Small firms run light robots and sprue pickers that lift flat mouldings, cut sheet and thin boxes. The work changes every few days, and a dedicated suction frame for each part costs too much and fills a shelf. They need one four-arm vacuum suction gripper that an operator resets by hand in minutes, with one hex key worked from the cup side and nothing coming loose. The robot supplies the vacuum. The work is smooth and dry, indoors, and doesn't always lie level.

It is a middle-priced product. The maker is a small builder of robot tooling with its own machining and assembly. It has the trade's usual suppliers of sheet metal, castings, profiles, printed and moulded parts, rubber, springs, coatings and catalogue hardware.

| Need | Target or limit |
|---|---|
| Volume | 1,000 a year |
| Payload, safety factor 2 | 1.2 kg level, lifted at 5 m/s²; 0.9 kg at 5 m/s² sideways; 0.6 kg held upright at 5 m/s² |
| Closest cup pattern | 30 × 40 mm or less |
| Widest patterns | at least 180 × 140 mm; at least 220 mm long |
| Outline, arms folded in | at most 165 × 210 mm |
| Mounting face to suction face | at most 85 mm |
| Behind mounting face, beside adapter | at most 15 mm |
| Uneven work | at least 8 mm at each cup, pressing with at most 12 N |
| Settings hold | 100 N along a straight one, 1.5 N m about a turning one |
| Mass without hoses and adapter | at most 450 g |
| Supply | −0.7 bar, soft polyurethane hose 5 × 3 mm |
| Temperature | 0 to 50 °C |
| Robot adapter | plate 80 × 85 mm, centre boss up to 45 mm; M4 screws on 44 × 50 mm or 64 × 70 mm, or at (32, 25), (32, −25), (−32, −25) and (−22, 35) mm from the centre, seen from the cup side |

---

**What the cups must pull**

Lifting 1.2 kg at 5 m/s² with a factor of 2 takes 1.2 × (9.81 + 5) × 2 = 35.5 N, or 9 N at each of four cups. A bought bellows cup with an 18.5 mm lip is rated at 9 N at −0.7 bar, so four give 36 N. Across the cups only friction carries. At 0.5, dry, 0.9 kg moved sideways needs 0.9 × (9.81 + 5/0.5) × 2 = 35.7 N of suction, and 0.6 kg upright needs 0.6 × (9.81 + 5)/0.5 × 2 = 35.5 N. Each arm therefore sees 9 N of pull and up to 4.5 N sideways at the lip.

**Long pattern, short outline**

The cups must spread to a pattern 220 mm long, yet the folded tool may be only 210 mm long. Fixed bars with sliding brackets would have to be about 220 mm long, so they lose. Slotted arms radiating from a hub would have to reach 110 mm lengthwise from the middle, and they stay that long when the cups are drawn in. They lose too.

I choose two parallel rails, with a swivel arm sliding on each half rail. The rails lie 59 mm either side of the middle and the arms are 46 mm from swivel to cup. Pointing inward, the cups are 2 × (59 − 46) = 26 mm apart; outward they are 210 mm apart. The slides run from 4 to 79 mm off the middle, so the long pattern reaches 2 × (79 + 46) = 250 mm. The arm roots are 28 mm wide, which sets the closest spacing along a rail.

**An H-shaped base in one moulding**

The 89 × 90 mm pad takes the adapter. A 3.5 mm gap to each 22 mm rail leaves room for a clamp's lip. I mould the base in PA6-GF30. Aluminium has twice the density; in the same shape, which takes an estimated 145 g of plastic, it would bring the whole gripper to about 540 g. Printing needs no tool, but the clamping faces must repeat on a thousand bases a year.

The base is 12 mm thick, and its pad is cored from behind to a 4.5 mm skin with ribs. The web beside the pad is 4.5 mm thick and about 100 mm long. Two outward arms load it with 18 N × 60.5 mm + 9 N × 67 mm = 1.7 N m, which gives about 5 MPa averaged along it.

Twelve heat-set M4 inserts go in from behind. The adapter's screws pull them toward its plate, so the plate's holes should be no larger than 4.5 mm. The pad's face lies 0.3 mm below the rails, so that an arm bears on its rail alone.

**One clamp for slide and swivel**

Separate locks for sliding and turning would double the work of setting. A single M4 screw on the swivel axis is simpler, but at 0.6 N m it pulls only 0.6/(0.2 × 0.004) = 750 N. Once half of that has settled away, one face holds 375 × 0.2 × 0.010 = 0.75 N m, which is half the target.

So two M4 screws, 10 mm apart, pass through a disc, the rail's two slots and a block behind. They pull 1,500 N. Along the rail, two faces at a friction of 0.2 hold 600 N. About the swivel, each face holds about 1,500 × 0.2 × 0.010 = 3 N m.

The disc is stepped. Its 16.8 mm spigot is the pivot and stops 0.4 mm short of the rail, so the pull goes through the flange into the arm. Four tongues straddle the rail's middle bar and keep the disc from following the arm. They reach 2.5 mm into the slots, and the bridges that tie the slots at mid-length lie 3 mm down, so the tongues pass over them.

In polyamide alone the flange would stand at about 40 MPa for good, and creep. A steel plate, 21 mm across and 3.42 mm thick, is moulded in. It sees some 130 MPa at 0.6 N m and some 300 MPa at the most allowed, 1.4 N m, below S355's yield.

The block carries flanged brass nuts, set in from behind. The washers are captive on the screws, so one 3 mm key does everything from the cup side.

**Sprung travel without a tail**

The cup's folds give only about 5 mm, so each cup rides on a sprung rod with 10 mm of stroke. A rod that came out behind the arm would strike the pad or rail in many settings. Stop and stroke therefore lie inside the arm's boss, and even when fully pressed the rod's end stays 0.15 mm clear of the rail's face.

The 8 mm rod runs in a bought PTFE-lined bush 10 mm long. With the lip 39.7 mm beyond the bush and a friction of 0.1, a side force F drags with 0.1 × (49.7 + 39.7)/10 × F = 0.9 F. A 20 mm bush would nearly halve that, but it would raise the suction face by 10 mm to 84 mm, just inside the limit of 85, and lengthen the side force's lever on arm and clamp. I keep the short one and accept the drag.

The spring has 0.7 mm wire, 11.2 mm outside diameter and 3.5 working coils, so its rate is about 0.52 N/mm. From 23.5 mm free it is fitted at 15.7 mm, with 4 N, and reaches 9 N at full stroke. A snap ring behind the bush carries the hanging load. The rod's collar meets a lip in the boss at 10 mm, while the spring still has 5.7 mm of room.

**Arms and their bush seats**

The arms are PA6-GF30 mouldings, 6.5 mm thick. Pull and side force together bend one with about 0.57 N m. Its 4.5 mm skin alone, taken 16 mm wide, would see about 11 MPa.

Polyamide swells with moisture, so each arm is conditioned before its bush seat is reamed to 9.97 mm. Warming to 50 °C takes about 0.01 mm of the 0.03 mm grip.

**Vacuum at the moving head**

Feeding the vacuum to the rod from a fixed port in the arm would need a sliding seal. Instead each cup holder is a T with two hose barbs and a nipple for the cup, moulded in PA6. Hoses run from holder to holder with slack for slide, swing and stroke. The rods turn freely, so the barbs follow the hoses. The line is fed from both ends, or its last barb is capped. There are no cables.

**Assembly and service**

1. Set the inserts into the base and the nuts into the blocks.
2. Press a bush into each arm, up to its lip.
3. Screw a holder into each rod with removable thread locker, push on the cup, and slip on the spring.
4. Pass the rod through the bush and push the snap ring on from behind.
5. Seat the disc in the arm, bring arm and block to the rail, and tighten both screws in turn to 0.6 N m.

A worn cup pulls off. To change a holder, hook the snap ring off and draw the plunger out.

**Check against the brief**

- Volume: met in principle; the processes suit 1,000 a year.
- Payload: missed for thin boxes moved sideways or held upright, and for rigid, uneven work; otherwise to be tested. On paper it is just met for thin, flat work centred between the cups, 36 N against at most 35.7 N. The factor of 2 is the only reserve, and work that is thick or off centre must be lighter. The cups must pull harder, by their size or with fewer folds, enough for all this work and for one cup off it, and still fit the 30 × 40 mm pattern and the 85 mm height.
- Closest pattern: met by the arms, 26 × 28 mm with their roots just touching; to be checked with the stronger cups. The hoses' bends at this spacing are to be tested.
- Widest patterns: met, 210 × 158 mm, or 250 mm long.
- Folded outline: met, 146 × 187 mm with the slides at their outer ends.
- Mounting face to suction face: met, 73.7 mm with the present cups; to be checked with the stronger ones.
- Behind the mounting face: met, 10.2 mm at the screw ends.
- Uneven work: met, 10 mm at 9 N without side force. On rigid work, a plunger that stays pressed in adds up to 9 N to the other cups' load, so the payload falls.
- Settings: to be tested. If half the pull is lost as the polyamide settles, 300 N and 1.5 N m on one face remain, or 3 N m on both.
- Mass: to be tested; the estimate is 400 g.
- Supply: met; the barbs suit 5 × 3 mm hose and the cups are rated at −0.7 bar.
- Temperature: to be tested, chiefly the bush's grip at 50 °C.
- Adapter: met; all three screw patterns are there, and the bore is 49.5 mm at its narrowest.
- One key: met, 3 mm and from the cup side.
- Nothing loose: missed. The screws run free in their nuts and can be turned right out, and the clamps need retightening after the first day. The screws need locking threads and a stop at their tips, and the clamps a test of how they settle.
- Reset in minutes: to be timed, with eight screws to ease and tighten.
- Price: not costed; the moulds, bought parts and assembly must be priced before release.

Weak spots that I accept:

- The spring returns a plunger against only about 4 N of side force at the lip, or 7 N at the barbs.
- Oily work may only be carried level.
- A neighbouring arm can limit the swing.

**Where the load can drop**

All cups share one line, so one cup off the work can lose the load. Through one barb's 2 mm bore it could let in some 37 litres of air a minute. Each cup holder therefore has a flow restrictor toward its cup, a moulded hole 0.6 mm across and 1 mm long, which passes 3.4 litres a minute at most. It is there so that the other three keep their grip; it may slow the pick-up. Its size is to be tested with the robot's vacuum, and another core pin in the mould changes it.

Dust can block the 0.6 mm hole that leads to a cup. That cup then doesn't pull, though the line's vacuum still reads full, and the load can drop. With the cup pulled off, a wire clears the hole. That isn't enough: each nipple needs a dust screen ahead of the hole, and the stronger cups must hold the work with one of them blocked.

The model that follows doesn't have the stronger cups, the dust screens, or the screws' locking threads and stops. They, the pricing and the tests named above hold up its release.

design.py (build123d, millimetres) builds the pieces and their assembly, and ends with product, the parts list, where each made piece names the folder of its shop programs. Its other words: bodies: what moves as one, the first standing still; joins: how the copies of a body hold; joints: a tree, each at 0 in the pose drawn; holds_by: the pair that keeps a setting, or hand, or load; flexible: thin and springy; stops: copies that meet at the end of a range; springs: their two ends; order: each copy with the way it comes from, and how far; show: about six seconds of the product at work; stands: false if it is held, hung or bolted down; mounted: what a wall, door or bench holds; carries: the load of its use; yearly: how many are made in a year; spec: the ratings, loads, sizes and flows of such a product; tools: tool points with their payload.

FILE: design.py
"""Four-arm vacuum suction gripper: an H-shaped base with two slotted rails, and four arms that are set by hand.

Each piece is drawn with Z toward the work, save the inserts and clamp nuts, which have it toward the robot; on the base X runs across the rails and Y along them.
"""
import math

from build123d import *


# Mouldings: the front layer of base and arms stands back by STEP from the parting line
DRAFT = 1
DEEP_DRAFT = 0.7
STEP = 0.5
FRONT = 3  # thickness of the front layer
EDGE_R = 0.5
ROOT_R = 0.7  # in the floors of pockets
WALL = 3
RIB = 2.5
LEAD_IN = 0.3
CHAMFER = 0.5

# Base
BASE_T = 12
RAIL_X = 59
RAIL_W = 22
RAIL_L = 184
RAIL_CORNER = 3.3
CORNER_BLEND = 2  # on the cut corners of rails and pad
SLOT_PITCH = 10
SLOT_W = 4.8
SLOT_MOUTH = 5.6
SLOT_END = 85.5  # centre of the round end
BRIDGE_W = 4
BAR_POCKET = (10, 1.6)
WEB_T = 4.5
WEB_R = 15
PAD_W, PAD_L = 89, 90
PAD_CORNER = 9
PAD_BELOW = 0.3  # so that an arm bears on the rail alone
BORE_D, BORE_MOUTH_D = 49.5, 50
HOLE_X, HOLE_Y = 22, 25  # inner pattern of the adapter face
HOLE_PITCH = 10
M4_CLEAR = 4.5
PAD_SKIN = 4.5
INSERT_D, INSERT_L = 6, 10  # over the knurl
INSERT_HOLE_D, INSERT_HOLE_L = 5.7, 10.5  # at the mouth
INSERT_BOSS_D = 11
PAD_RIB, PAD_RIB_PITCH = 3, 11
BORE_WALL = 4
CROSS_RIB_L = 65

# Arm
ARM_L = 46  # swivel axis to plunger axis
ARM_W = 28
ARM_T = 6.5
ARM_CORNER_R = 2.5
BOSS_D = 16.5
BOSS_TOP = 24
NOSE_D = 17
SEAT_D = 24
SEAT_DEPTH = 4.2
PIVOT_D = 17
ARM_POCKET_DEPTH, ARM_POCKET_R = 2, 1
ROOT_POCKET_D, ROOT_POCKET_PITCH = 3, 20
SPRING_SEAT_D, SPRING_SEAT_DEPTH = 11.5, 1  # keeps the spring's end central, clear of the rod's collar
BOSS_LIP = 1  # holds the guide sleeve against the hanging load, and is the inward stop
BOSS_MOUTH_D = 8.3
CHAMBER_D = 11  # in which the stop ring travels
SLEEVE_GRIP = 0.03  # the seat is reamed so much under the sleeve's nominal size, once the moulding is conditioned and has swollen
SLEEVE_LEAD_IN = 1.2

# Clamp disc: moulded round a steel plate, which bridges the pivot with the pull of both screws
DISC_D = 23.6
DISC_FLANGE = 4.7
DISC_PARTING = 2  # above the flange's underside, within the arm's seat
GATE_FLAT = 0.4  # sinks the gate's scar, so that the arm turns clear of it
PLATE_D, PLATE_T = 21, 3.42
PLATE_HOLE_D, PLATE_HOLE_PITCH = 3.6, 10.5  # the melt runs through them to the spigot, and keys the plate
M4_CLOSE = 4.3
PIVOT_PLAY = 0.2
DISC_GAP = 0.4  # the spigot ends short of the rail, so that the arm is pinched
TONGUE_DEPTH = 2.5  # in the slots; the tongues pass over the bridges
TONGUE_PLAY = 0.15  # on the rail's middle bar
TONGUE_GAP, TONGUE_R = 5.5, 0.6  # the screws pass between the tongues

# Clamp block
BLOCK_L, BLOCK_W, BLOCK_T = 28, 12, 5
BLOCK_LIP = 2
BLOCK_PLAY = 0.3  # on the rail's width
BLOCK_R = 1
NUT_BOSS_D, NUT_BOSS_TOP = 11.5, 8.5

# Standard parts
M4, M4_PITCH = 4, 0.7
CLAMP_SCREW_L = 30  # ends one pitch past the nut
HEAD_D, HEAD_H = 7, 4
KEY_AF, KEY_DEPTH, KEY_MOUTH_D = 3, 2, 4
NECK_D, NECK_L = 3.5, 2  # the thread is rolled after the washer is put on, and keeps it
WASHER_D, WASHER_BORE, WASHER_T = 9, 3.6, 0.8
NUT_L, NUT_FLANGE_D, NUT_FLANGE_T = 8, 8, 1
SLEEVE_D, SLEEVE_L = 10, 10  # wrapped bush ISO 3547
SLEEVE_CHAMFER, SLEEVE_NOSE, SLEEVE_JOINT = 0.2, 0.6, 0.18
RING_WIRE, RING_GAP = 0.8, 2  # DIN 7993 A8

# Plunger: its rod never stands out behind the arm, so that it has its whole stroke over pad and rails too
STROKE = 10
ROD_D = 8
ROD_PLAY = 0.03
ROD_TIP_D, ROD_TIP_L = 7, 0.8  # a cone that leads into the sleeve and spreads the stop ring
GROOVE_D, GROOVE_R, GROOVE_AT = 7.2, 0.5, 1.5  # for the stop ring, to DIN 7993
COLLAR_D = 9.4  # inward stop and spring pilot
COLLAR_NOSE_D, COLLAR_NOSE_L = 9, 0.8  # leads the collar through the coils
RELIEF_D, RELIEF_W = 7.6, 1.1  # run-out for the grinding wheel
THREAD_D, THREAD_PITCH, TAP_DRILL = 5, 0.8, 4.2  # M5
STUD_TAP_DEPTH, STUD_DRILL_DEPTH, DRILL_ANGLE = 14.5, 17, 118
SHANK_BORE, SHANK_BORE_L = 5.2, 2.8  # takes the plain shank of the holder's stud
SPRING_D, SPRING_COILS = 11.2, 3.5
SPRING_WIRE = 0.7
SPRING_FREE = 23.5  # 4 N fitted, 9 N at full stroke

# Cup holder: a T with two barbs for soft 5 x 3 hose, and a nipple for the cup
HOLDER_AT = 38.7  # its shoulder, from the arm's back
HOLDER_D, HOLDER_L = 11.5, 8
HOLDER_AF, HOLDER_FLANGE = 9, 1.5  # two flats lengthen the hoses' seats, and take a gripper or spanner
STUD_L = 13
STUD_SHANK = 1.5  # left plain, so that the stud has no neck at the shoulder
BARB_AT = 4.5
BARB_REACH = 10.5
BARB_STEM_D, BARB_D, BARB_TIP_D, BARB_L = 3.4, 4.2, 3, 2.8
BARB_BORE, BARB_BORE_DRAFT = 2, 0.5
NIPPLE_D, NIPPLE_NECK = 5.6, 2.5
NIPPLE_HEAD_D, NIPPLE_TIP_D, NIPPLE_L = 7, 5.6, 4.5  # barb
NIPPLE_BORE = 3.6
RESTRICTOR_D, RESTRICTOR_L = 0.6, 1  # between barbs and nipple, so that a cup off the work leaks little

# Bellows cup: radius and height from the neck's end
CUP_H = 15
CUP_OUTSIDE = [(5.5, 0), (7.1, 0.6), (7.7, 2.4), (7.2, 4.2), (5.1, 6.1), (8.5, 8.6), (8.5, 9.4), (5.3, 11.5), (9.2, 14.1), (9.2, CUP_H)]
CUP_INSIDE = [(8.8, CUP_H), (4.2, 12.3), (4.2, 10.9), (7.3, 9), (3.9, 6.6), (3.9, 5.5), (6, 4)]
CUP_NECK_L = 3.3
CUP_STRETCH = 0.8  # the neck is stretched over the nipple, and seals on its seamless head

# The setting of each arm: side, end, swing from +X, and the way its barbs point
SLIDE_AT = 73
SETTINGS = [(-1, 1, 2, 123), (1, 1, 178.5, 116), (-1, -1, 0, 64), (1, -1, 181, 64)]

# Sizes that follow
SPRING_AT = BOSS_TOP - SPRING_SEAT_DEPTH
SPRING_L = HOLDER_AT - SPRING_AT
COLLAR_L = SPRING_L - STROKE
LIP_AT = SPRING_AT - BOSS_LIP
SLEEVE_AT = LIP_AT - SLEEVE_L
RING_AT = SLEEVE_AT - math.sqrt((RING_WIRE / 2) ** 2 - SLEEVE_CHAMFER ** 2)  # it lies in the sleeve's chamfer
ROD_AT = RING_AT - GROOVE_AT
ROD_L = HOLDER_AT - ROD_AT
CUP_AT = HOLDER_AT + HOLDER_L
DISC_AT = ARM_T - SEAT_DEPTH
SPIGOT_D, SPIGOT_L = PIVOT_D - PIVOT_PLAY, DISC_AT - DISC_GAP
TONGUE_FLANK = (SLOT_PITCH - SLOT_MOUTH + TONGUE_PLAY) / 2
TONGUE_REACH = SPIGOT_D / 2 - CHAMFER
SCREW_SPOTS = [(-SLOT_PITCH / 2, 0), (SLOT_PITCH / 2, 0)]
RAIL_SPOTS = [(-RAIL_X, 0), (RAIL_X, 0)]
SLOT_XS = [rail + screw for rail, _ in RAIL_SPOTS for screw, _ in SCREW_SPOTS]
# Three holes at each corner of the pad: inner, between, outer; the upper left group is turned
HOLE_GROUPS = [
    [(sx * (HOLE_X + i * HOLE_PITCH), sy * (HOLE_Y + j * HOLE_PITCH)) for i, j in ((0, 0), (0, 1) if (sx, sy) == (-1, 1) else (1, 0), (1, 1))]
    for sx in (-1, 1) for sy in (-1, 1)
]
PAD_HOLES = [spot for group in HOLE_GROUPS for spot in group]
UP = (Align.CENTER, Align.CENTER, Align.MIN)
DOWN = (Align.CENTER, Align.CENTER, Align.MAX)


def level(z):
    """A sketch plane that looks toward the work."""
    return Plane.XY.offset(z)


def under(z):
    """A sketch plane that looks toward the robot."""
    return Plane((0, 0, z), x_dir=(1, 0, 0), z_dir=(0, 0, -1))


def lean(depth, draft=DRAFT):
    """What a wall of this depth gives way by its draft."""
    return depth * math.tan(math.radians(draft))


def drill_point(d):
    return d / 2 / math.tan(math.radians(DRILL_ANGLE / 2))


def cut_corners(width, length, corner, inset=0, blend=0):
    """A rectangle with its corners cut at 45 degrees and blended, and set in by inset all round."""
    with BuildSketch(mode=Mode.PRIVATE) as outline:
        Rectangle(width - 2 * inset, length - 2 * inset)
        chamfer(outline.vertices(), corner - inset * (2 - math.sqrt(2)))
        if blend:
            fillet(outline.vertices(), blend - inset)
    return outline.sketch


def half_slot(width):
    """One slot, from the bridge to its round end."""
    with BuildSketch(mode=Mode.PRIVATE) as outline:
        with Locations((0, BRIDGE_W / 2)):
            Rectangle(width, SLOT_END - BRIDGE_W / 2, align=(Align.CENTER, Align.MIN))
        with Locations((0, SLOT_END)):
            Circle(width / 2)
    return outline.sketch


def pad_pockets():
    """The room that cores the pad out from behind, between rim, bore, insert bosses and ribs."""
    floor = -PAD_BELOW - PAD_SKIN
    depth = BASE_T + floor
    with BuildPart(mode=Mode.PRIVATE) as room:
        with BuildSketch(level(-BASE_T)):
            add(cut_corners(PAD_W, PAD_L, PAD_CORNER, WALL))
        extrude(amount=depth, taper=DRAFT)
        with Locations((0, 0, floor)):
            Cone(BORE_D / 2 + BORE_WALL - lean(depth), BORE_D / 2 + BORE_WALL, depth, align=DOWN, mode=Mode.SUBTRACT)
        with Locations(*[(x, y, floor) for x, y in PAD_HOLES]):
            Cone(INSERT_BOSS_D / 2 - lean(depth), INSERT_BOSS_D / 2, depth, align=DOWN, mode=Mode.SUBTRACT)
        # Three ribs run to each side of the pad
        for counts, size in (((3, 1), (PAD_RIB, PAD_L)), ((1, 3), (PAD_W, PAD_RIB))):
            with BuildSketch(under(floor)):
                with GridLocations(PAD_RIB_PITCH, PAD_RIB_PITCH, *counts):
                    Rectangle(*size)
            extrude(amount=depth, taper=DEEP_DRAFT, mode=Mode.SUBTRACT)
        # Cross ribs join the groups of bosses to each other
        with BuildSketch(under(floor)):
            with PolarLocations(HOLE_Y + HOLE_PITCH, 4):
                Rectangle(PAD_RIB, CROSS_RIB_L)
        extrude(amount=depth, taper=DEEP_DRAFT, mode=Mode.SUBTRACT)
        # Ties join the outer bosses to the rim
        with BuildSketch(under(floor)):
            for inner, _, outer in HOLE_GROUPS:
                diagonal = math.degrees(math.atan2(outer[1] - inner[1], outer[0] - inner[0]))
                with Locations(Location(outer, diagonal)):
                    Rectangle(HOLE_PITCH, RIB, align=(Align.MIN, Align.CENTER))
        extrude(amount=depth, taper=DEEP_DRAFT, mode=Mode.SUBTRACT)
    return room.part


def make_base():
    rear = BASE_T - FRONT
    inner_edge = RAIL_X - RAIL_W / 2
    with BuildPart() as base:
        # Rails and pad behind the parting line
        with BuildSketch(under(-FRONT)):
            with Locations(*RAIL_SPOTS):
                add(cut_corners(RAIL_W, RAIL_L, RAIL_CORNER, blend=CORNER_BLEND))
            add(cut_corners(PAD_W, PAD_L, PAD_CORNER))
        extrude(amount=rear, taper=DEEP_DRAFT)
        # Web, which runs into the rails with a radius
        with BuildSketch(under(-FRONT)):
            Rectangle(2 * inner_edge + WALL, PAD_L + 2 * WEB_R)
            with GridLocations(0, PAD_L + 2 * WEB_R, 1, 2):
                SlotOverall(2 * inner_edge, 2 * WEB_R, mode=Mode.SUBTRACT)
        extrude(amount=WEB_T, taper=DEEP_DRAFT)
        # Front layer
        with BuildSketch(level(-FRONT)):
            with Locations(*RAIL_SPOTS):
                add(cut_corners(RAIL_W, RAIL_L, RAIL_CORNER, STEP, CORNER_BLEND))
        extrude(amount=FRONT, taper=DRAFT)
        with BuildSketch(level(-FRONT)):
            add(cut_corners(PAD_W, PAD_L, PAD_CORNER, STEP, CORNER_BLEND))
        extrude(amount=FRONT - PAD_BELOW, taper=DRAFT)
        # Bore
        with Locations((0, 0, -FRONT)):
            Cone(BORE_MOUTH_D / 2, BORE_MOUTH_D / 2 + lean(FRONT), FRONT, align=UP, mode=Mode.SUBTRACT)
            Cone(BORE_D / 2 + lean(rear, DEEP_DRAFT), BORE_D / 2, rear, align=DOWN, mode=Mode.SUBTRACT)
        # Slots: open from end to end in the front layer, bridged behind it
        with BuildSketch(under(0)):
            with Locations(*[(x, 0) for x in SLOT_XS]):
                SlotCenterToCenter(2 * SLOT_END, SLOT_MOUTH, rotation=90)
        extrude(amount=FRONT, taper=DRAFT, mode=Mode.SUBTRACT)
        with BuildSketch(level(-BASE_T)):
            with Locations(*[Location((x, 0), turn) for x in SLOT_XS for turn in (0, 180)]):
                add(half_slot(SLOT_W + 2 * lean(rear, DEEP_DRAFT)))
        extrude(amount=rear, taper=DEEP_DRAFT, mode=Mode.SUBTRACT)
        fillet([e for z in (0, -PAD_BELOW) for e in base.edges().filter_by_position(Axis.Z, z - 0.01, z + 0.01)], EDGE_R)
        add(pad_pockets(), mode=Mode.SUBTRACT)
        # Coring of the middle bars, where bridges and ends join them
        with BuildSketch(level(-BASE_T)):
            with GridLocations(2 * RAIL_X, RAIL_L / 2 - WALL - BAR_POCKET[0] / 2, 2, 3):
                SlotOverall(*BAR_POCKET, rotation=90)
        extrude(amount=BASE_T - PAD_SKIN, taper=DEEP_DRAFT, mode=Mode.SUBTRACT)
        # Adapter face: twelve M4 inserts, set in from behind
        with Locations(*[(x, y, -PAD_BELOW) for x, y in PAD_HOLES]):
            CounterSinkHole(M4_CLEAR / 2, M4_CLEAR / 2 + LEAD_IN, BASE_T, counter_sink_angle=90)
        with Locations(*[(x, y, -BASE_T) for x, y in PAD_HOLES]):
            Cone(INSERT_HOLE_D / 2, INSERT_HOLE_D / 2 - lean(INSERT_HOLE_L, DEEP_DRAFT), INSERT_HOLE_L, align=UP, mode=Mode.SUBTRACT)
    return base.part


def arm_outline(inset=0):
    """A square root, and flanks that run from it onto the round nose."""
    half, nose = ARM_W / 2 - inset, NOSE_D / 2 - inset
    run = ARM_L - ARM_W / 2
    slope = math.atan2(half, run) - math.asin(nose / math.hypot(half, run))
    x, y = ARM_L + nose * math.sin(slope), nose * math.cos(slope)
    with BuildSketch(mode=Mode.PRIVATE) as outline:
        with BuildLine():
            Polyline((x, y), (ARM_W / 2, half), (-half, half), (-half, -half), (ARM_W / 2, -half), (x, -y))
            ThreePointArc((x, -y), (ARM_L + nose, 0), (x, y))
        make_face()
        fillet(outline.vertices().group_by(Axis.X)[0], ARM_CORNER_R)
    return outline.sketch


def arm_pockets():
    """The room that cores the arm out from behind, each side of a rib and in the corners of the root."""
    with BuildPart(mode=Mode.PRIVATE) as room:
        with BuildSketch() as outline:
            add(arm_outline(WALL))
            with Locations((ARM_L, 0)):
                Circle(NOSE_D / 2, mode=Mode.SUBTRACT)
            Rectangle(2 * ARM_L, RIB, mode=Mode.SUBTRACT)
            Rectangle(ARM_W, ARM_W, mode=Mode.SUBTRACT)
            fillet(outline.vertices(), ARM_POCKET_R)
        extrude(amount=ARM_POCKET_DEPTH, taper=DRAFT)
        with GridLocations(ROOT_POCKET_PITCH, ROOT_POCKET_PITCH, 2, 2):
            Cylinder(ROOT_POCKET_D / 2, ARM_POCKET_DEPTH, align=UP)
        fillet(room.edges().group_by(Axis.Z)[-1], ROOT_R)
    return room.part


def make_arm():
    parting = ARM_T - FRONT
    with BuildPart() as arm:
        with BuildSketch(level(parting)):
            add(arm_outline(STEP))
        extrude(amount=FRONT, taper=DRAFT)
        fillet(arm.edges().group_by(Axis.Z)[-1], EDGE_R)
        with BuildSketch(under(parting)):
            add(arm_outline())
        extrude(amount=parting, taper=DRAFT)
        with BuildSketch(level(parting)):
            with Locations((ARM_L, 0)):
                Circle(BOSS_D / 2)
        extrude(amount=BOSS_TOP - parting, taper=DEEP_DRAFT)
        fillet(arm.edges().group_by(Axis.Z)[-1], LEAD_IN)
        add(arm_pockets(), mode=Mode.SUBTRACT)
        # Seat and pivot of the disc
        with BuildSketch(Plane.XZ):
            Polygon(
                (0, 0), (PIVOT_D / 2, 0), (PIVOT_D / 2, DISC_AT - LEAD_IN), (PIVOT_D / 2 + LEAD_IN, DISC_AT),
                (SEAT_D / 2, DISC_AT), (SEAT_D / 2 + lean(SEAT_DEPTH, 2), ARM_T), (0, ARM_T), align=None)
        revolve(mode=Mode.SUBTRACT)
        # Bore of the boss, from behind: the stop ring's chamber, the sleeve's reamed seat, the lip and the spring's seat
        chamber = SLEEVE_AT - SLEEVE_LEAD_IN
        mouth, seat, spring = CHAMBER_D / 2 + lean(chamber), (SLEEVE_D - SLEEVE_GRIP) / 2, SPRING_SEAT_D / 2
        with BuildSketch(Plane.XZ.shift_origin((ARM_L, 0, 0))):
            Polygon(
                (0, 0), (mouth + LEAD_IN, 0), (mouth, LEAD_IN), (CHAMBER_D / 2, chamber), (seat, SLEEVE_AT), (seat, LIP_AT),
                (BOSS_MOUTH_D / 2, LIP_AT), (BOSS_MOUTH_D / 2, SPRING_AT), (spring, SPRING_AT), (spring, BOSS_TOP - LEAD_IN),
                (spring + LEAD_IN, BOSS_TOP), (0, BOSS_TOP), align=None)
        revolve(axis=Axis((ARM_L, 0, 0), (0, 0, 1)), mode=Mode.SUBTRACT)
    return arm.part


def make_clamp_plate():
    """Z = 0 is the face whose rim bears on the arm."""
    with BuildPart() as plate:
        Cylinder(PLATE_D / 2, PLATE_T, align=UP)
        with Locations(*SCREW_SPOTS):
            Hole(M4_CLOSE / 2)
        with GridLocations(0, PLATE_HOLE_PITCH, 1, 2):
            Hole(PLATE_HOLE_D / 2)
    return plate.part


def make_clamp_disc():
    """Z = 0 is the underside of the flange, which bears on the arm."""
    spigot, rim, plate = SPIGOT_D / 2, DISC_D / 2, make_clamp_plate()
    with BuildPart() as disc:
        with BuildSketch(Plane.XZ):
            Polygon(
                (0, -SPIGOT_L), (spigot - LEAD_IN, -SPIGOT_L), (spigot, LEAD_IN - SPIGOT_L), (spigot, 0), (rim - lean(DISC_PARTING), 0),
                (rim, DISC_PARTING), (rim - lean(DISC_FLANGE - DISC_PARTING), DISC_FLANGE), (0, DISC_FLANGE), align=None)
        revolve()
        fillet(disc.edges().group_by(Axis.Z)[-1], EDGE_R)
        # Flat for the gate, behind the parting
        with Locations((rim - GATE_FLAT, 0, 0)):
            Box(2 * GATE_FLAT, DISC_D, DISC_PARTING, align=(Align.MIN, Align.CENTER, Align.MIN), mode=Mode.SUBTRACT)
        # Four tongues straddle the rail's middle bar: they keep the disc from turning with the arm,
        # and meet the slots' ends before the disc passes the rail's end
        with BuildSketch(under(-SPIGOT_L)) as tongues:
            Circle(TONGUE_REACH)
            Rectangle(2 * TONGUE_FLANK, DISC_D, mode=Mode.SUBTRACT)
            Rectangle(DISC_D, TONGUE_GAP, mode=Mode.SUBTRACT)
            fillet(tongues.vertices(), TONGUE_R)
        extrude(amount=DISC_GAP + TONGUE_DEPTH, taper=DRAFT)
        chamfer(disc.edges().group_by(Axis.Z)[0], LEAD_IN)
        with Locations(*[(x, y, DISC_FLANGE) for x, y in SCREW_SPOTS]):
            CounterSinkHole(M4_CLOSE / 2, M4_CLOSE / 2 + LEAD_IN, counter_sink_angle=90)
        add(plate, mode=Mode.SUBTRACT)
    return disc.part


def make_clamp_block():
    """Z = 0 is the face that bears on the back of the rail."""
    gap = RAIL_W - 2 * lean(BASE_T - FRONT, DEEP_DRAFT) + BLOCK_PLAY
    boss = NUT_BOSS_TOP - BLOCK_T + EDGE_R
    with BuildPart() as block:
        with BuildSketch(under(0)):
            RectangleRounded(BLOCK_L, BLOCK_W, BLOCK_R)
        extrude(amount=BLOCK_T, taper=DRAFT)
        fillet(block.edges().group_by(Axis.Z)[0], EDGE_R)
        # Two lips straddle the rail
        with BuildSketch():
            RectangleRounded(BLOCK_L, BLOCK_W, BLOCK_R)
        extrude(amount=BLOCK_LIP, taper=DRAFT)
        with BuildSketch(under(BLOCK_LIP)):
            Rectangle(gap + 2 * lean(BLOCK_LIP), 2 * BLOCK_W)
        extrude(amount=BLOCK_LIP, taper=DRAFT, mode=Mode.SUBTRACT)
        chamfer(block.edges().group_by(Axis.Z)[-1], LEAD_IN)
        # Two bosses, into which the nuts are set from behind
        with Locations(*[(x, y, -NUT_BOSS_TOP) for x, y in SCREW_SPOTS]):
            Cone(NUT_BOSS_D / 2 - lean(boss), NUT_BOSS_D / 2, boss, align=UP)
            Cone(INSERT_HOLE_D / 2, INSERT_HOLE_D / 2 - lean(NUT_BOSS_TOP, DEEP_DRAFT), NUT_BOSS_TOP, align=UP, mode=Mode.SUBTRACT)
    return block.part


def make_guide_sleeve():
    """A PTFE-lined wrapped bush, pressed into the boss from behind, up to its lip."""
    outside, bore, nose = SLEEVE_D / 2, ROD_D / 2, lean(SLEEVE_NOSE, 20)
    end = [(bore, SLEEVE_CHAMFER), (bore + SLEEVE_CHAMFER, 0), (outside - nose, 0), (outside, SLEEVE_NOSE)]
    with BuildPart() as sleeve:
        with BuildSketch(Plane.XZ):
            Polygon(*end, *[(r, SLEEVE_L - z) for r, z in end[::-1]], align=None)
        revolve()
        with Locations((0, -outside)):
            Box(SLEEVE_JOINT, SLEEVE_D, SLEEVE_L, align=UP, mode=Mode.SUBTRACT)
    return sleeve.part


def make_plunger_rod():
    """Grooved for the stop ring near Z = 0, and tapped M5 for the cup holder at the collar."""
    shank, collar, shoulder = (ROD_D - ROD_PLAY) / 2, COLLAR_D / 2, ROD_L - COLLAR_L
    with BuildPart() as rod:
        with BuildSketch(Plane.XZ):
            Polygon(
                (0, 0), (ROD_TIP_D / 2, 0), (shank, ROD_TIP_L), (shank, shoulder - RELIEF_W), (RELIEF_D / 2, shoulder - RELIEF_W),
                (RELIEF_D / 2, shoulder), (COLLAR_NOSE_D / 2, shoulder), (collar, shoulder + COLLAR_NOSE_L),
                (collar, ROD_L - LEAD_IN), (collar - LEAD_IN, ROD_L), (0, ROD_L), align=None)
            with Locations((GROOVE_D / 2 + GROOVE_R, GROOVE_AT)):
                Circle(GROOVE_R, mode=Mode.SUBTRACT)
        revolve()
        with Locations(level(ROD_L)):
            Hole(TAP_DRILL / 2, STUD_DRILL_DEPTH)
            Hole(THREAD_D / 2, STUD_TAP_DEPTH)
            CounterSinkHole(SHANK_BORE / 2, SHANK_BORE / 2 + LEAD_IN, SHANK_BORE_L, counter_sink_angle=90)
        with Locations(under(ROD_L - STUD_DRILL_DEPTH)):
            Cone(TAP_DRILL / 2, 0, drill_point(TAP_DRILL), align=UP, mode=Mode.SUBTRACT)
    return rod.part


def make_spring():
    """The room of the coil, as fitted between its seat in the boss and the holder's shoulder."""
    with BuildPart() as spring:
        Cylinder(SPRING_D / 2, SPRING_L, align=UP)
        Cylinder(SPRING_D / 2 - SPRING_WIRE, SPRING_L, align=UP, mode=Mode.SUBTRACT)
    return spring.part


def make_cup_holder():
    """Z = 0 is the shoulder that seats on the rod; the barbs lie along X."""
    with BuildPart() as holder:
        with BuildSketch(Plane.XZ):
            Polygon(
                (0, -STUD_L), (THREAD_D / 2 - CHAMFER, -STUD_L), (THREAD_D / 2, CHAMFER - STUD_L), (THREAD_D / 2, -LEAD_IN), (THREAD_D / 2 + LEAD_IN, 0),
                (HOLDER_D / 2, 0), (HOLDER_D / 2, HOLDER_L), (NIPPLE_D / 2, HOLDER_L), (NIPPLE_D / 2, HOLDER_L + NIPPLE_NECK),
                (NIPPLE_HEAD_D / 2, HOLDER_L + NIPPLE_NECK), (NIPPLE_HEAD_D / 2, HOLDER_L + NIPPLE_NECK + CHAMFER),
                (NIPPLE_TIP_D / 2, HOLDER_L + NIPPLE_L), (0, HOLDER_L + NIPPLE_L), align=None)
        revolve()
        # Flats, which lean away from the parting
        with BuildSketch(level(HOLDER_FLANGE)):
            with PolarLocations(HOLDER_AF / 2, 2):
                Polygon((0, 0), (-lean(HOLDER_D), -HOLDER_D), (HOLDER_D, 0), (-lean(HOLDER_D), HOLDER_D), align=None)
        extrude(amount=HOLDER_L, mode=Mode.SUBTRACT)
        # Barbs for soft polyurethane hose 5 x 3, which closes behind the ridge and still grips the stem
        ridge, stem = BARB_REACH - BARB_L, BARB_STEM_D / 2
        flank = [(HOLDER_AF / 2, stem + LEAD_IN), (HOLDER_AF / 2 + CHAMFER, stem), (ridge, stem), (ridge, BARB_D / 2),
                 (ridge + LEAD_IN, BARB_D / 2), (BARB_REACH, BARB_TIP_D / 2), (BARB_REACH, 0)]
        with BuildSketch(level(BARB_AT)):
            Polygon(*flank[::-1], *[(-x, r) for x, r in flank], align=None)
        revolve(axis=Axis((0, 0, BARB_AT), (1, 0, 0)))
        # The vacuum's way: from barb to barb, and from there through the restrictor to the cup
        with Locations(*[Location((0, 0, BARB_AT), (0, turn, 0)) for turn in (90, -90)]):
            Cone(BARB_BORE / 2, BARB_BORE / 2 + lean(BARB_REACH, BARB_BORE_DRAFT), BARB_REACH, align=UP, mode=Mode.SUBTRACT)
        depth = HOLDER_L + NIPPLE_L - BARB_AT - BARB_BORE / 2 - RESTRICTOR_L
        with Locations((0, 0, HOLDER_L + NIPPLE_L)):
            Cone(NIPPLE_BORE / 2 - lean(depth, DEEP_DRAFT), NIPPLE_BORE / 2, depth, align=DOWN, mode=Mode.SUBTRACT)
            Cylinder(RESTRICTOR_D / 2, HOLDER_L + NIPPLE_L - BARB_AT, align=DOWN, mode=Mode.SUBTRACT)
    return holder.part


def make_bellows_cup():
    """Z = 0 is the end of the neck, which is stretched over the nipple."""
    neck, head = (NIPPLE_D - CUP_STRETCH) / 2, (NIPPLE_HEAD_D - CUP_STRETCH) / 2
    with BuildPart() as cup:
        with BuildSketch(Plane.XZ) as wall:
            Polygon(*CUP_OUTSIDE, *CUP_INSIDE, (CUP_INSIDE[-1][0], CUP_NECK_L), (head, CUP_NECK_L), (head, NIPPLE_NECK), (neck, NIPPLE_NECK), (neck, 0), align=None)
            fillet(wall.vertices().filter_by(lambda v: 0 < v.Y < CUP_H - 1 and v.Y not in (NIPPLE_NECK, CUP_NECK_L)), EDGE_R)
        revolve()
    return cup.part


def make_clamp_screw():
    """M4 with the head of ISO 4762, and a neck for its captive washer."""
    with BuildPart() as screw:
        Cylinder(HEAD_D / 2, HEAD_H, align=UP)
        fillet(screw.edges().group_by(Axis.Z)[-1], EDGE_R)
        Cylinder(NECK_D / 2, NECK_L, align=DOWN)
        with Locations((0, 0, -NECK_L)):
            Cylinder(M4 / 2, CLAMP_SCREW_L - NECK_L, align=DOWN)
        chamfer(screw.edges().group_by(Axis.Z)[0], CHAMFER)
        with Locations(level(HEAD_H)):
            CounterSinkHole(KEY_AF / 4, KEY_MOUTH_D / 2, KEY_DEPTH, counter_sink_angle=90)
        with BuildSketch(level(HEAD_H)):
            RegularPolygon(KEY_AF / 2, 6, major_radius=False)
        extrude(amount=-KEY_DEPTH, mode=Mode.SUBTRACT)
    return screw.part


def make_washer():
    """ISO 10673 M4, captive on its screw."""
    with BuildPart() as washer:
        Cylinder(WASHER_D / 2, WASHER_T, align=UP)
        Hole(WASHER_BORE / 2)
    return washer.part


def make_clamp_nut():
    """Flanged heat-set insert M4; Z = 0 is the face of the flange that bears on the block."""
    with BuildPart() as nut:
        # Drawn to the taper of its hole, without the knurl that lies melted into the wall
        Cone(INSERT_HOLE_D / 2 - lean(NUT_L, DEEP_DRAFT), INSERT_HOLE_D / 2, NUT_L, align=DOWN)
        Cylinder(NUT_FLANGE_D / 2, NUT_FLANGE_T, align=UP)
        with Locations(under(-NUT_L)):
            CounterSinkHole(M4 / 2, M4 / 2 + CHAMFER, counter_sink_angle=90)
    return nut.part


def make_insert():
    """Heat-set insert M4."""
    with BuildPart() as insert:
        # Drawn to the taper of its hole, without the knurl that lies melted into the wall
        Cone(INSERT_HOLE_D / 2 - lean(INSERT_L, DEEP_DRAFT), INSERT_HOLE_D / 2, INSERT_L, align=DOWN)
        Hole(M4 / 2)
    return insert.part


def make_stop_ring():
    """DIN 7993 A8; it carries the hanging load from the rod into the sleeve."""
    gap = math.degrees(2 * math.asin(RING_GAP / ROD_D))
    with BuildPart() as ring:
        Torus(ROD_D / 2, RING_WIRE / 2, major_angle=360 - gap, rotation=(0, 0, gap / 2))
    return ring.part


# Where the base, the slides, the arms and the plungers stand; the cups face -Y
FACE = Location((0, 0, RAIL_L / 2), (90, 0, 0))
SLIDES = [FACE * Pos(side * RAIL_X, end * SLIDE_AT) for side, end, _, _ in SETTINGS]
ARMS = [slide * Rot(0, 0, swing) for slide, (_, _, swing, _) in zip(SLIDES, SETTINGS)]
PLUNGERS = [arm * Pos(ARM_L, 0) * Rot(0, 0, barbs - swing) for arm, (_, _, swing, barbs) in zip(ARMS, SETTINGS)]
SCREWS = [slide * Pos(*spot) for slide in SLIDES for spot in SCREW_SPOTS]
FLIP = Rot(180, 0, 0)

if __name__ == "__main__":
    base, insert, arm, disc, block = make_base(), make_insert(), make_arm(), make_clamp_disc(), make_clamp_block()
    plate, screw, washer, nut = make_clamp_plate(), make_clamp_screw(), make_washer(), make_clamp_nut()
    sleeve, rod, stop, spring = make_guide_sleeve(), make_plunger_rod(), make_stop_ring(), make_spring()
    holder, cup = make_cup_holder(), make_bellows_cup()
    assembly = Compound(children=[
        FACE * base,  # Base-1
        *[FACE * Pos(x, y, -BASE_T) * FLIP * insert for x, y in PAD_HOLES],  # Insert
        *[place * Pos(0, 0, -BASE_T) * block for place in SLIDES],  # Clamp block
        *[place * Pos(0, 0, -BASE_T - NUT_BOSS_TOP) * FLIP * nut for place in SCREWS],  # Clamp nut
        *[place * arm for place in ARMS],  # Arm
        *[place * Pos(0, 0, DISC_AT) * plate for place in SLIDES],  # Clamp plate
        *[place * Pos(0, 0, DISC_AT) * disc for place in SLIDES],  # Clamp disc
        *[place * Pos(0, 0, DISC_AT + DISC_FLANGE) * washer for place in SCREWS],  # Washer
        *[place * Pos(0, 0, DISC_AT + DISC_FLANGE + WASHER_T) * screw for place in SCREWS],  # Clamp screw
        *[place * Pos(ARM_L, 0, SLEEVE_AT) * sleeve for place in ARMS],  # Guide sleeve
        *[place * Pos(0, 0, ROD_AT) * rod for place in PLUNGERS],  # Plunger rod
        *[place * Pos(0, 0, RING_AT) * stop for place in PLUNGERS],  # Stop ring
        *[place * Pos(0, 0, SPRING_AT) * spring for place in PLUNGERS],  # Spring
        *[place * Pos(0, 0, HOLDER_AT) * holder for place in PLUNGERS],  # Cup holder
        *[place * Pos(0, 0, CUP_AT) * cup for place in PLUNGERS],  # Bellows cup
    ])


def point(place, x=0, y=0, z=0):
    return [round(v, 3) for v in (place * Pos(x, y, z)).position]


STATIONS = range(1, len(SETTINGS) + 1)
TO_WORK, TO_ROBOT = [0, -1, 0], [0, 1, 0]
# The slide runs out until the tongues' round corners meet the slots' ends
TONGUE_X = TONGUE_FLANK + TONGUE_R
TONGUE_Y = math.sqrt((TONGUE_REACH - TONGUE_R) ** 2 - TONGUE_X ** 2)
SLIDE_OUT = SLOT_END + math.sqrt((SLOT_MOUTH / 2 - TONGUE_R) ** 2 - (SLOT_PITCH / 2 - TONGUE_X) ** 2) - TONGUE_Y - SLIDE_AT
SLIDE_IN = SLIDE_AT - (BRIDGE_W + M4) / 2  # until the screws meet the bridges
CUP_NEWTONS = 9  # pull-off force of one cup at -0.7 bar
CUP_FRICTION = 0.5  # on dry, smooth work
# On four cups, for level work that is lifted at 5 m/s2, with a safety factor of 2. What acts across the cups is carried by friction:
# the same factor holds to 0.9 kg at 5 m/s2 sideways, and to 0.6 kg with the work upright. Oily work is carried level only.
# All this is for thin, flat work centred between the cups: thick, off-centre or rigid, uneven work must be lighter.
PAYLOAD_KG = 1.2
SLIDE_NEWTONS, SWIVEL_NEWTON_METRES = 100, 1.5  # what a tightened clamp is rated for
SCREW_AND_WASHER = f"socket cap screw M4 x {CLAMP_SCREW_L} with captive washer {WASHER_D} mm, ISO 10644, stainless A2"


def each(name, count=len(SETTINGS)):
    return [f"{name}-{k}" for k in range(1, count + 1)]


def pair(name, n):
    return [f"{name}-{2 * n - 1}", f"{name}-{2 * n}"]


def every(joint, value, freedom=""):
    return {f"{joint} {n}{freedom}": value for n in STATIONS}


def outward(angle):
    """Each arm swung from the middle toward its own end of the rail."""
    return {f"swivel {n}": -side * end * angle for n, (side, end, _, _) in zip(STATIONS, SETTINGS)}


product = {
    "name": "Four-arm vacuum suction gripper",
    "yearly": 1000,
    "pieces": {
        "Base": {"folder": "base", "material": "PA6-GF30", "finish": "black plastic"},
        "Arm": {"folder": "arm", "material": "PA6-GF30", "finish": "black plastic"},
        "Clamp disc": {"folder": "clamp_disc", "material": "PA6-GF30", "finish": "#b02234 plastic"},
        "Clamp plate": {"folder": "clamp_plate", "material": "structural steel S355", "finish": "zinc steel"},
        "Clamp block": {"folder": "clamp_block", "material": "PA6-GF30", "finish": "black plastic"},
        "Plunger rod": {"folder": "plunger_rod", "material": "stainless steel 303", "finish": "stainless steel",
                        "threads": [{"male": False, "d": THREAD_D, "pitch": THREAD_PITCH, "from": [0, 0, ROD_L - SHANK_BORE_L], "to": [0, 0, ROD_L - STUD_TAP_DEPTH]}]},
        "Spring": {"folder": "spring", "material": "stainless steel 304", "finish": "stainless steel"},
        "Cup holder": {"folder": "cup_holder", "material": "PA6", "finish": "#d2d2ce plastic",
                       "threads": [{"male": True, "d": THREAD_D, "pitch": THREAD_PITCH, "from": [0, 0, -STUD_SHANK], "to": [0, 0, -STUD_L]}]},
        "Bellows cup": {"bought": "bellows suction cup 18.5 mm, 2.5 folds, NBR 55 Shore A, push-on neck, 9 N", "material": "rubber NBR", "finish": "black rubber", "grams": 1.5},
        "Insert": {"bought": f"heat-set threaded insert M4 x {INSERT_L}, knurl {INSERT_D} mm, nickel-plated brass", "material": "brass", "finish": "nickel", "grams": 1.2,
                   "threads": [{"male": False, "d": M4, "pitch": M4_PITCH, "from": [0, 0, 0], "to": [0, 0, -INSERT_L]}]},
        "Clamp screw": {"bought": SCREW_AND_WASHER, "material": "stainless steel 304", "finish": "stainless steel",
                        "threads": [{"male": True, "d": M4, "pitch": M4_PITCH, "from": [0, 0, -NECK_L], "to": [0, 0, -CLAMP_SCREW_L]}]},
        "Washer": {"bought": SCREW_AND_WASHER, "material": "stainless steel 304", "finish": "stainless steel"},
        "Clamp nut": {"bought": f"flanged heat-set threaded insert M4 x {NUT_L}, knurl {INSERT_D} mm, flange {NUT_FLANGE_D} mm, brass", "material": "brass", "finish": "brass", "grams": 1.5,
                      "threads": [{"male": False, "d": M4, "pitch": M4_PITCH, "from": [0, 0, NUT_FLANGE_T], "to": [0, 0, -NUT_L]}]},
        "Guide sleeve": {"bought": f"wrapped composite bush {ROD_D} x {SLEEVE_D} x {SLEEVE_L}", "material": "mild steel strip with sintered bronze and PTFE lining",
                         "finish": "tin-plated steel", "grams": 2.12},
        "Stop ring": {"bought": "round wire snap ring DIN 7993 A8, on a shaft 8, wire 0.8", "material": "spring steel", "finish": "steel, oiled", "grams": 0.09, "flexible": True},
    },
    "bodies": {
        "base": ["Base-1", *each("Insert", len(PAD_HOLES))],
        **{f"clamp {n}": [f"Clamp block-{n}", f"Clamp disc-{n}", f"Clamp plate-{n}", *pair("Clamp nut", n), *pair("Washer", n), *pair("Clamp screw", n)] for n in STATIONS},
        **{f"arm {n}": [f"Arm-{n}", f"Guide sleeve-{n}", f"Spring-{n}"] for n in STATIONS},
        **{f"plunger {n}": [f"Plunger rod-{n}", f"Stop ring-{n}", f"Cup holder-{n}", f"Bellows cup-{n}"] for n in STATIONS},
    },
    "joins": [
        # The inserts and the clamp nuts are pushed in hot, so that the plastic flows into their knurl
        *[[insert, "Base-1", "press"] for insert in each("Insert", len(PAD_HOLES))],
        *[[nut, f"Clamp block-{n}", "press"] for n in STATIONS for nut in pair("Clamp nut", n)],
        *[[f"Clamp disc-{n}", f"Clamp plate-{n}", "overmould"] for n in STATIONS],
        *[[f"Guide sleeve-{n}", f"Arm-{n}", "press"] for n in STATIONS],
        # The rubber neck is stretched over the nipple's barb and stays tight behind it
        *[[f"Bellows cup-{n}", f"Cup holder-{n}", "snap"] for n in STATIONS],
        # Each holder is screwed into its rod, with a removable thread locker that suits polyamide
        *[[f"Cup holder-{n}", f"Plunger rod-{n}", "glue"] for n in STATIONS],
    ],
    "joints": [
        # The clamp screws run free in their nuts. At 0.6 N m (1.4 at most) a pair presses with 1500 N, and holds 600 N along the rail,
        # and about the disc 3 N m on the rail's face alone, or 6 N m once the tongues bear; half of that is left when the polyamide has settled.
        *[{"name": f"slide {n}", "type": "slide", "on": "base", "moves": f"clamp {n}", "at": point(place), "axis": [0, 0, end],
           "range": [-SLIDE_IN, SLIDE_OUT], "holds_by": [f"Clamp block-{n}", "Base-1"]} for n, place, (_, end, _, _) in zip(STATIONS, SLIDES, SETTINGS)],
        *[{"name": f"swivel {n}", "type": "hinge", "on": f"clamp {n}", "moves": f"arm {n}", "at": point(place, z=DISC_AT), "axis": TO_WORK,
           "holds_by": [f"Clamp plate-{n}", f"Arm-{n}"]} for n, place in zip(STATIONS, SLIDES)],
        # In its PTFE lining the rod drags with 0.9 of a side force at the lip, and 0.5 of one at the barbs: the spring returns it against 4 N or 7 N.
        *[{"name": f"plunger {n}", "type": "turn-slide", "on": f"arm {n}", "moves": f"plunger {n}", "at": point(place, z=BOSS_TOP), "axis": TO_ROBOT,
           "range": [0, STROKE]} for n, place in zip(STATIONS, PLUNGERS)],
    ],
    "stops": [
        *[{"joint": f"slide {n}", "at": -SLIDE_IN, "between": [f"Clamp screw-{2 * n}", "Base-1"]} for n in STATIONS],
        *[{"joint": f"slide {n}", "at": SLIDE_OUT, "between": [f"Clamp disc-{n}", "Base-1"]} for n in STATIONS],
        *[{"joint": f"plunger {n}.slide", "at": 0, "between": [f"Stop ring-{n}", f"Guide sleeve-{n}"]} for n in STATIONS],
        *[{"joint": f"plunger {n}.slide", "at": STROKE, "between": [f"Plunger rod-{n}", f"Arm-{n}"]} for n in STATIONS],
    ],
    "springs": [{"copy": f"Spring-{n}", "from": [f"arm {n}", point(place, z=SPRING_AT)], "to": [f"plunger {n}", point(place, z=HOLDER_AT)]} for n, place in zip(STATIONS, PLUNGERS)],
    "tools": [{"on": f"Bellows cup-{n}", "at": point(place, z=CUP_AT + CUP_H), "payload_kg": PAYLOAD_KG / len(SETTINGS)} for n, place in zip(STATIONS, PLUNGERS)],
    "order": [
        {"put": ["Base-1"]},
        {"put": each("Insert", len(PAD_HOLES)), "from": TO_ROBOT, "travel": 15},
        *[step for n in STATIONS for step in (
            # The bare rod is held in a collet while the holder is turned in by its flats
            {"group": f"plunger {n}", "steps": [
                {"put": [f"Plunger rod-{n}"]},
                {"put": [f"Cup holder-{n}"], "from": TO_WORK, "travel": 15},
                {"put": [f"Bellows cup-{n}"], "from": TO_WORK, "travel": 10},
                {"put": [f"Spring-{n}"], "from": TO_ROBOT, "travel": 30},
            ]},
            {"group": f"disc {n}", "steps": [
                {"put": [f"Clamp plate-{n}"]},
                {"put": [f"Clamp disc-{n}"], "from": TO_WORK, "travel": 10},
            ]},
            {"group": f"arm {n}", "steps": [
                {"put": [f"Arm-{n}"]},
                {"put": [f"Guide sleeve-{n}"], "from": TO_ROBOT, "travel": 30},
                {"put": [f"@plunger {n}"], "from": TO_WORK, "travel": 20},
                # With the plunger pressed in, a tube pushes the ring over the rod's cone; a hook in its gap takes it off again
                {"put": [f"Stop ring-{n}"], "from": TO_ROBOT, "travel": 15},
                {"put": [f"@disc {n}"], "from": TO_WORK, "travel": 15},
            ]},
            {"group": f"block {n}", "steps": [
                {"put": [f"Clamp block-{n}"]},
                {"put": pair("Clamp nut", n), "from": TO_ROBOT, "travel": 10},
            ]},
            # With the cups up, the block lies in a nest under the rail, and one gripper holds the arm while the other drives the screws.
            # The block's lips and the disc's tongues bring the holes over the slots.
            {"put": [f"@block {n}"], "from": TO_ROBOT, "travel": 15},
            {"put": [f"@arm {n}"], "from": TO_WORK, "travel": 20},
            *[{"put": [screw, washer], "from": TO_WORK, "travel": 35} for screw, washer in zip(pair("Clamp screw", n), pair("Washer", n))],
        )],
    ],
    "show": [
        {"move": every("slide", -45), "seconds": 1},
        {"move": every("plunger", STROKE, ".slide"), "seconds": 0.5},
        {"move": every("plunger", 0, ".slide"), "seconds": 0.5},
        {"move": outward(180), "seconds": 1.5},
        {"move": every("slide", 0), "seconds": 1},
        {"move": every("plunger", STROKE, ".slide"), "seconds": 0.7},
        {"move": every("plunger", 0, ".slide"), "seconds": 0.7},
    ],
    "spec": {
        "grams": 400,
        "loads": [
            *[{"on": f"Cup holder-{n}", "newtons": CUP_NEWTONS, "way": TO_WORK, "at": point(place, z=CUP_AT)} for n, place in zip(STATIONS, PLUNGERS)],
            *[{"on": f"Cup holder-{n}", "newtons": CUP_FRICTION * CUP_NEWTONS, "way": [0, 0, -1], "at": point(place, z=CUP_AT + CUP_H)} for n, place in zip(STATIONS, PLUNGERS)],
            *[{"joint": f"slide {n}", "newtons": SLIDE_NEWTONS} for n in STATIONS],
            *[{"joint": f"swivel {n}", "newton_metres": SWIVEL_NEWTON_METRES} for n in STATIONS],
        ],
        # Hoses 5 x 3 lead the robot's vacuum from holder to holder, in at one barb and on from the other, and feed the line
        # from both ends, so that no barb stays open. Hoses, ejector, valve and vacuum switch are the user's: the gripper has
        # no drive and no electric part.
        "flows": [{"of": "air", "bar": -0.7, "in": point(place, z=CUP_AT + CUP_H - 1), "out": point(place, side * (BARB_REACH - 1), 0, HOLDER_AT + BARB_AT), "bore": RESTRICTOR_D}
                  for place in PLUNGERS for side in (-1, 1)],
    },
    "carries": [{"on": each("Cup holder"), "newtons": len(SETTINGS) * CUP_NEWTONS, "way": TO_WORK}],
    "stands": False,
    "mounted": ["Base-1"],
}
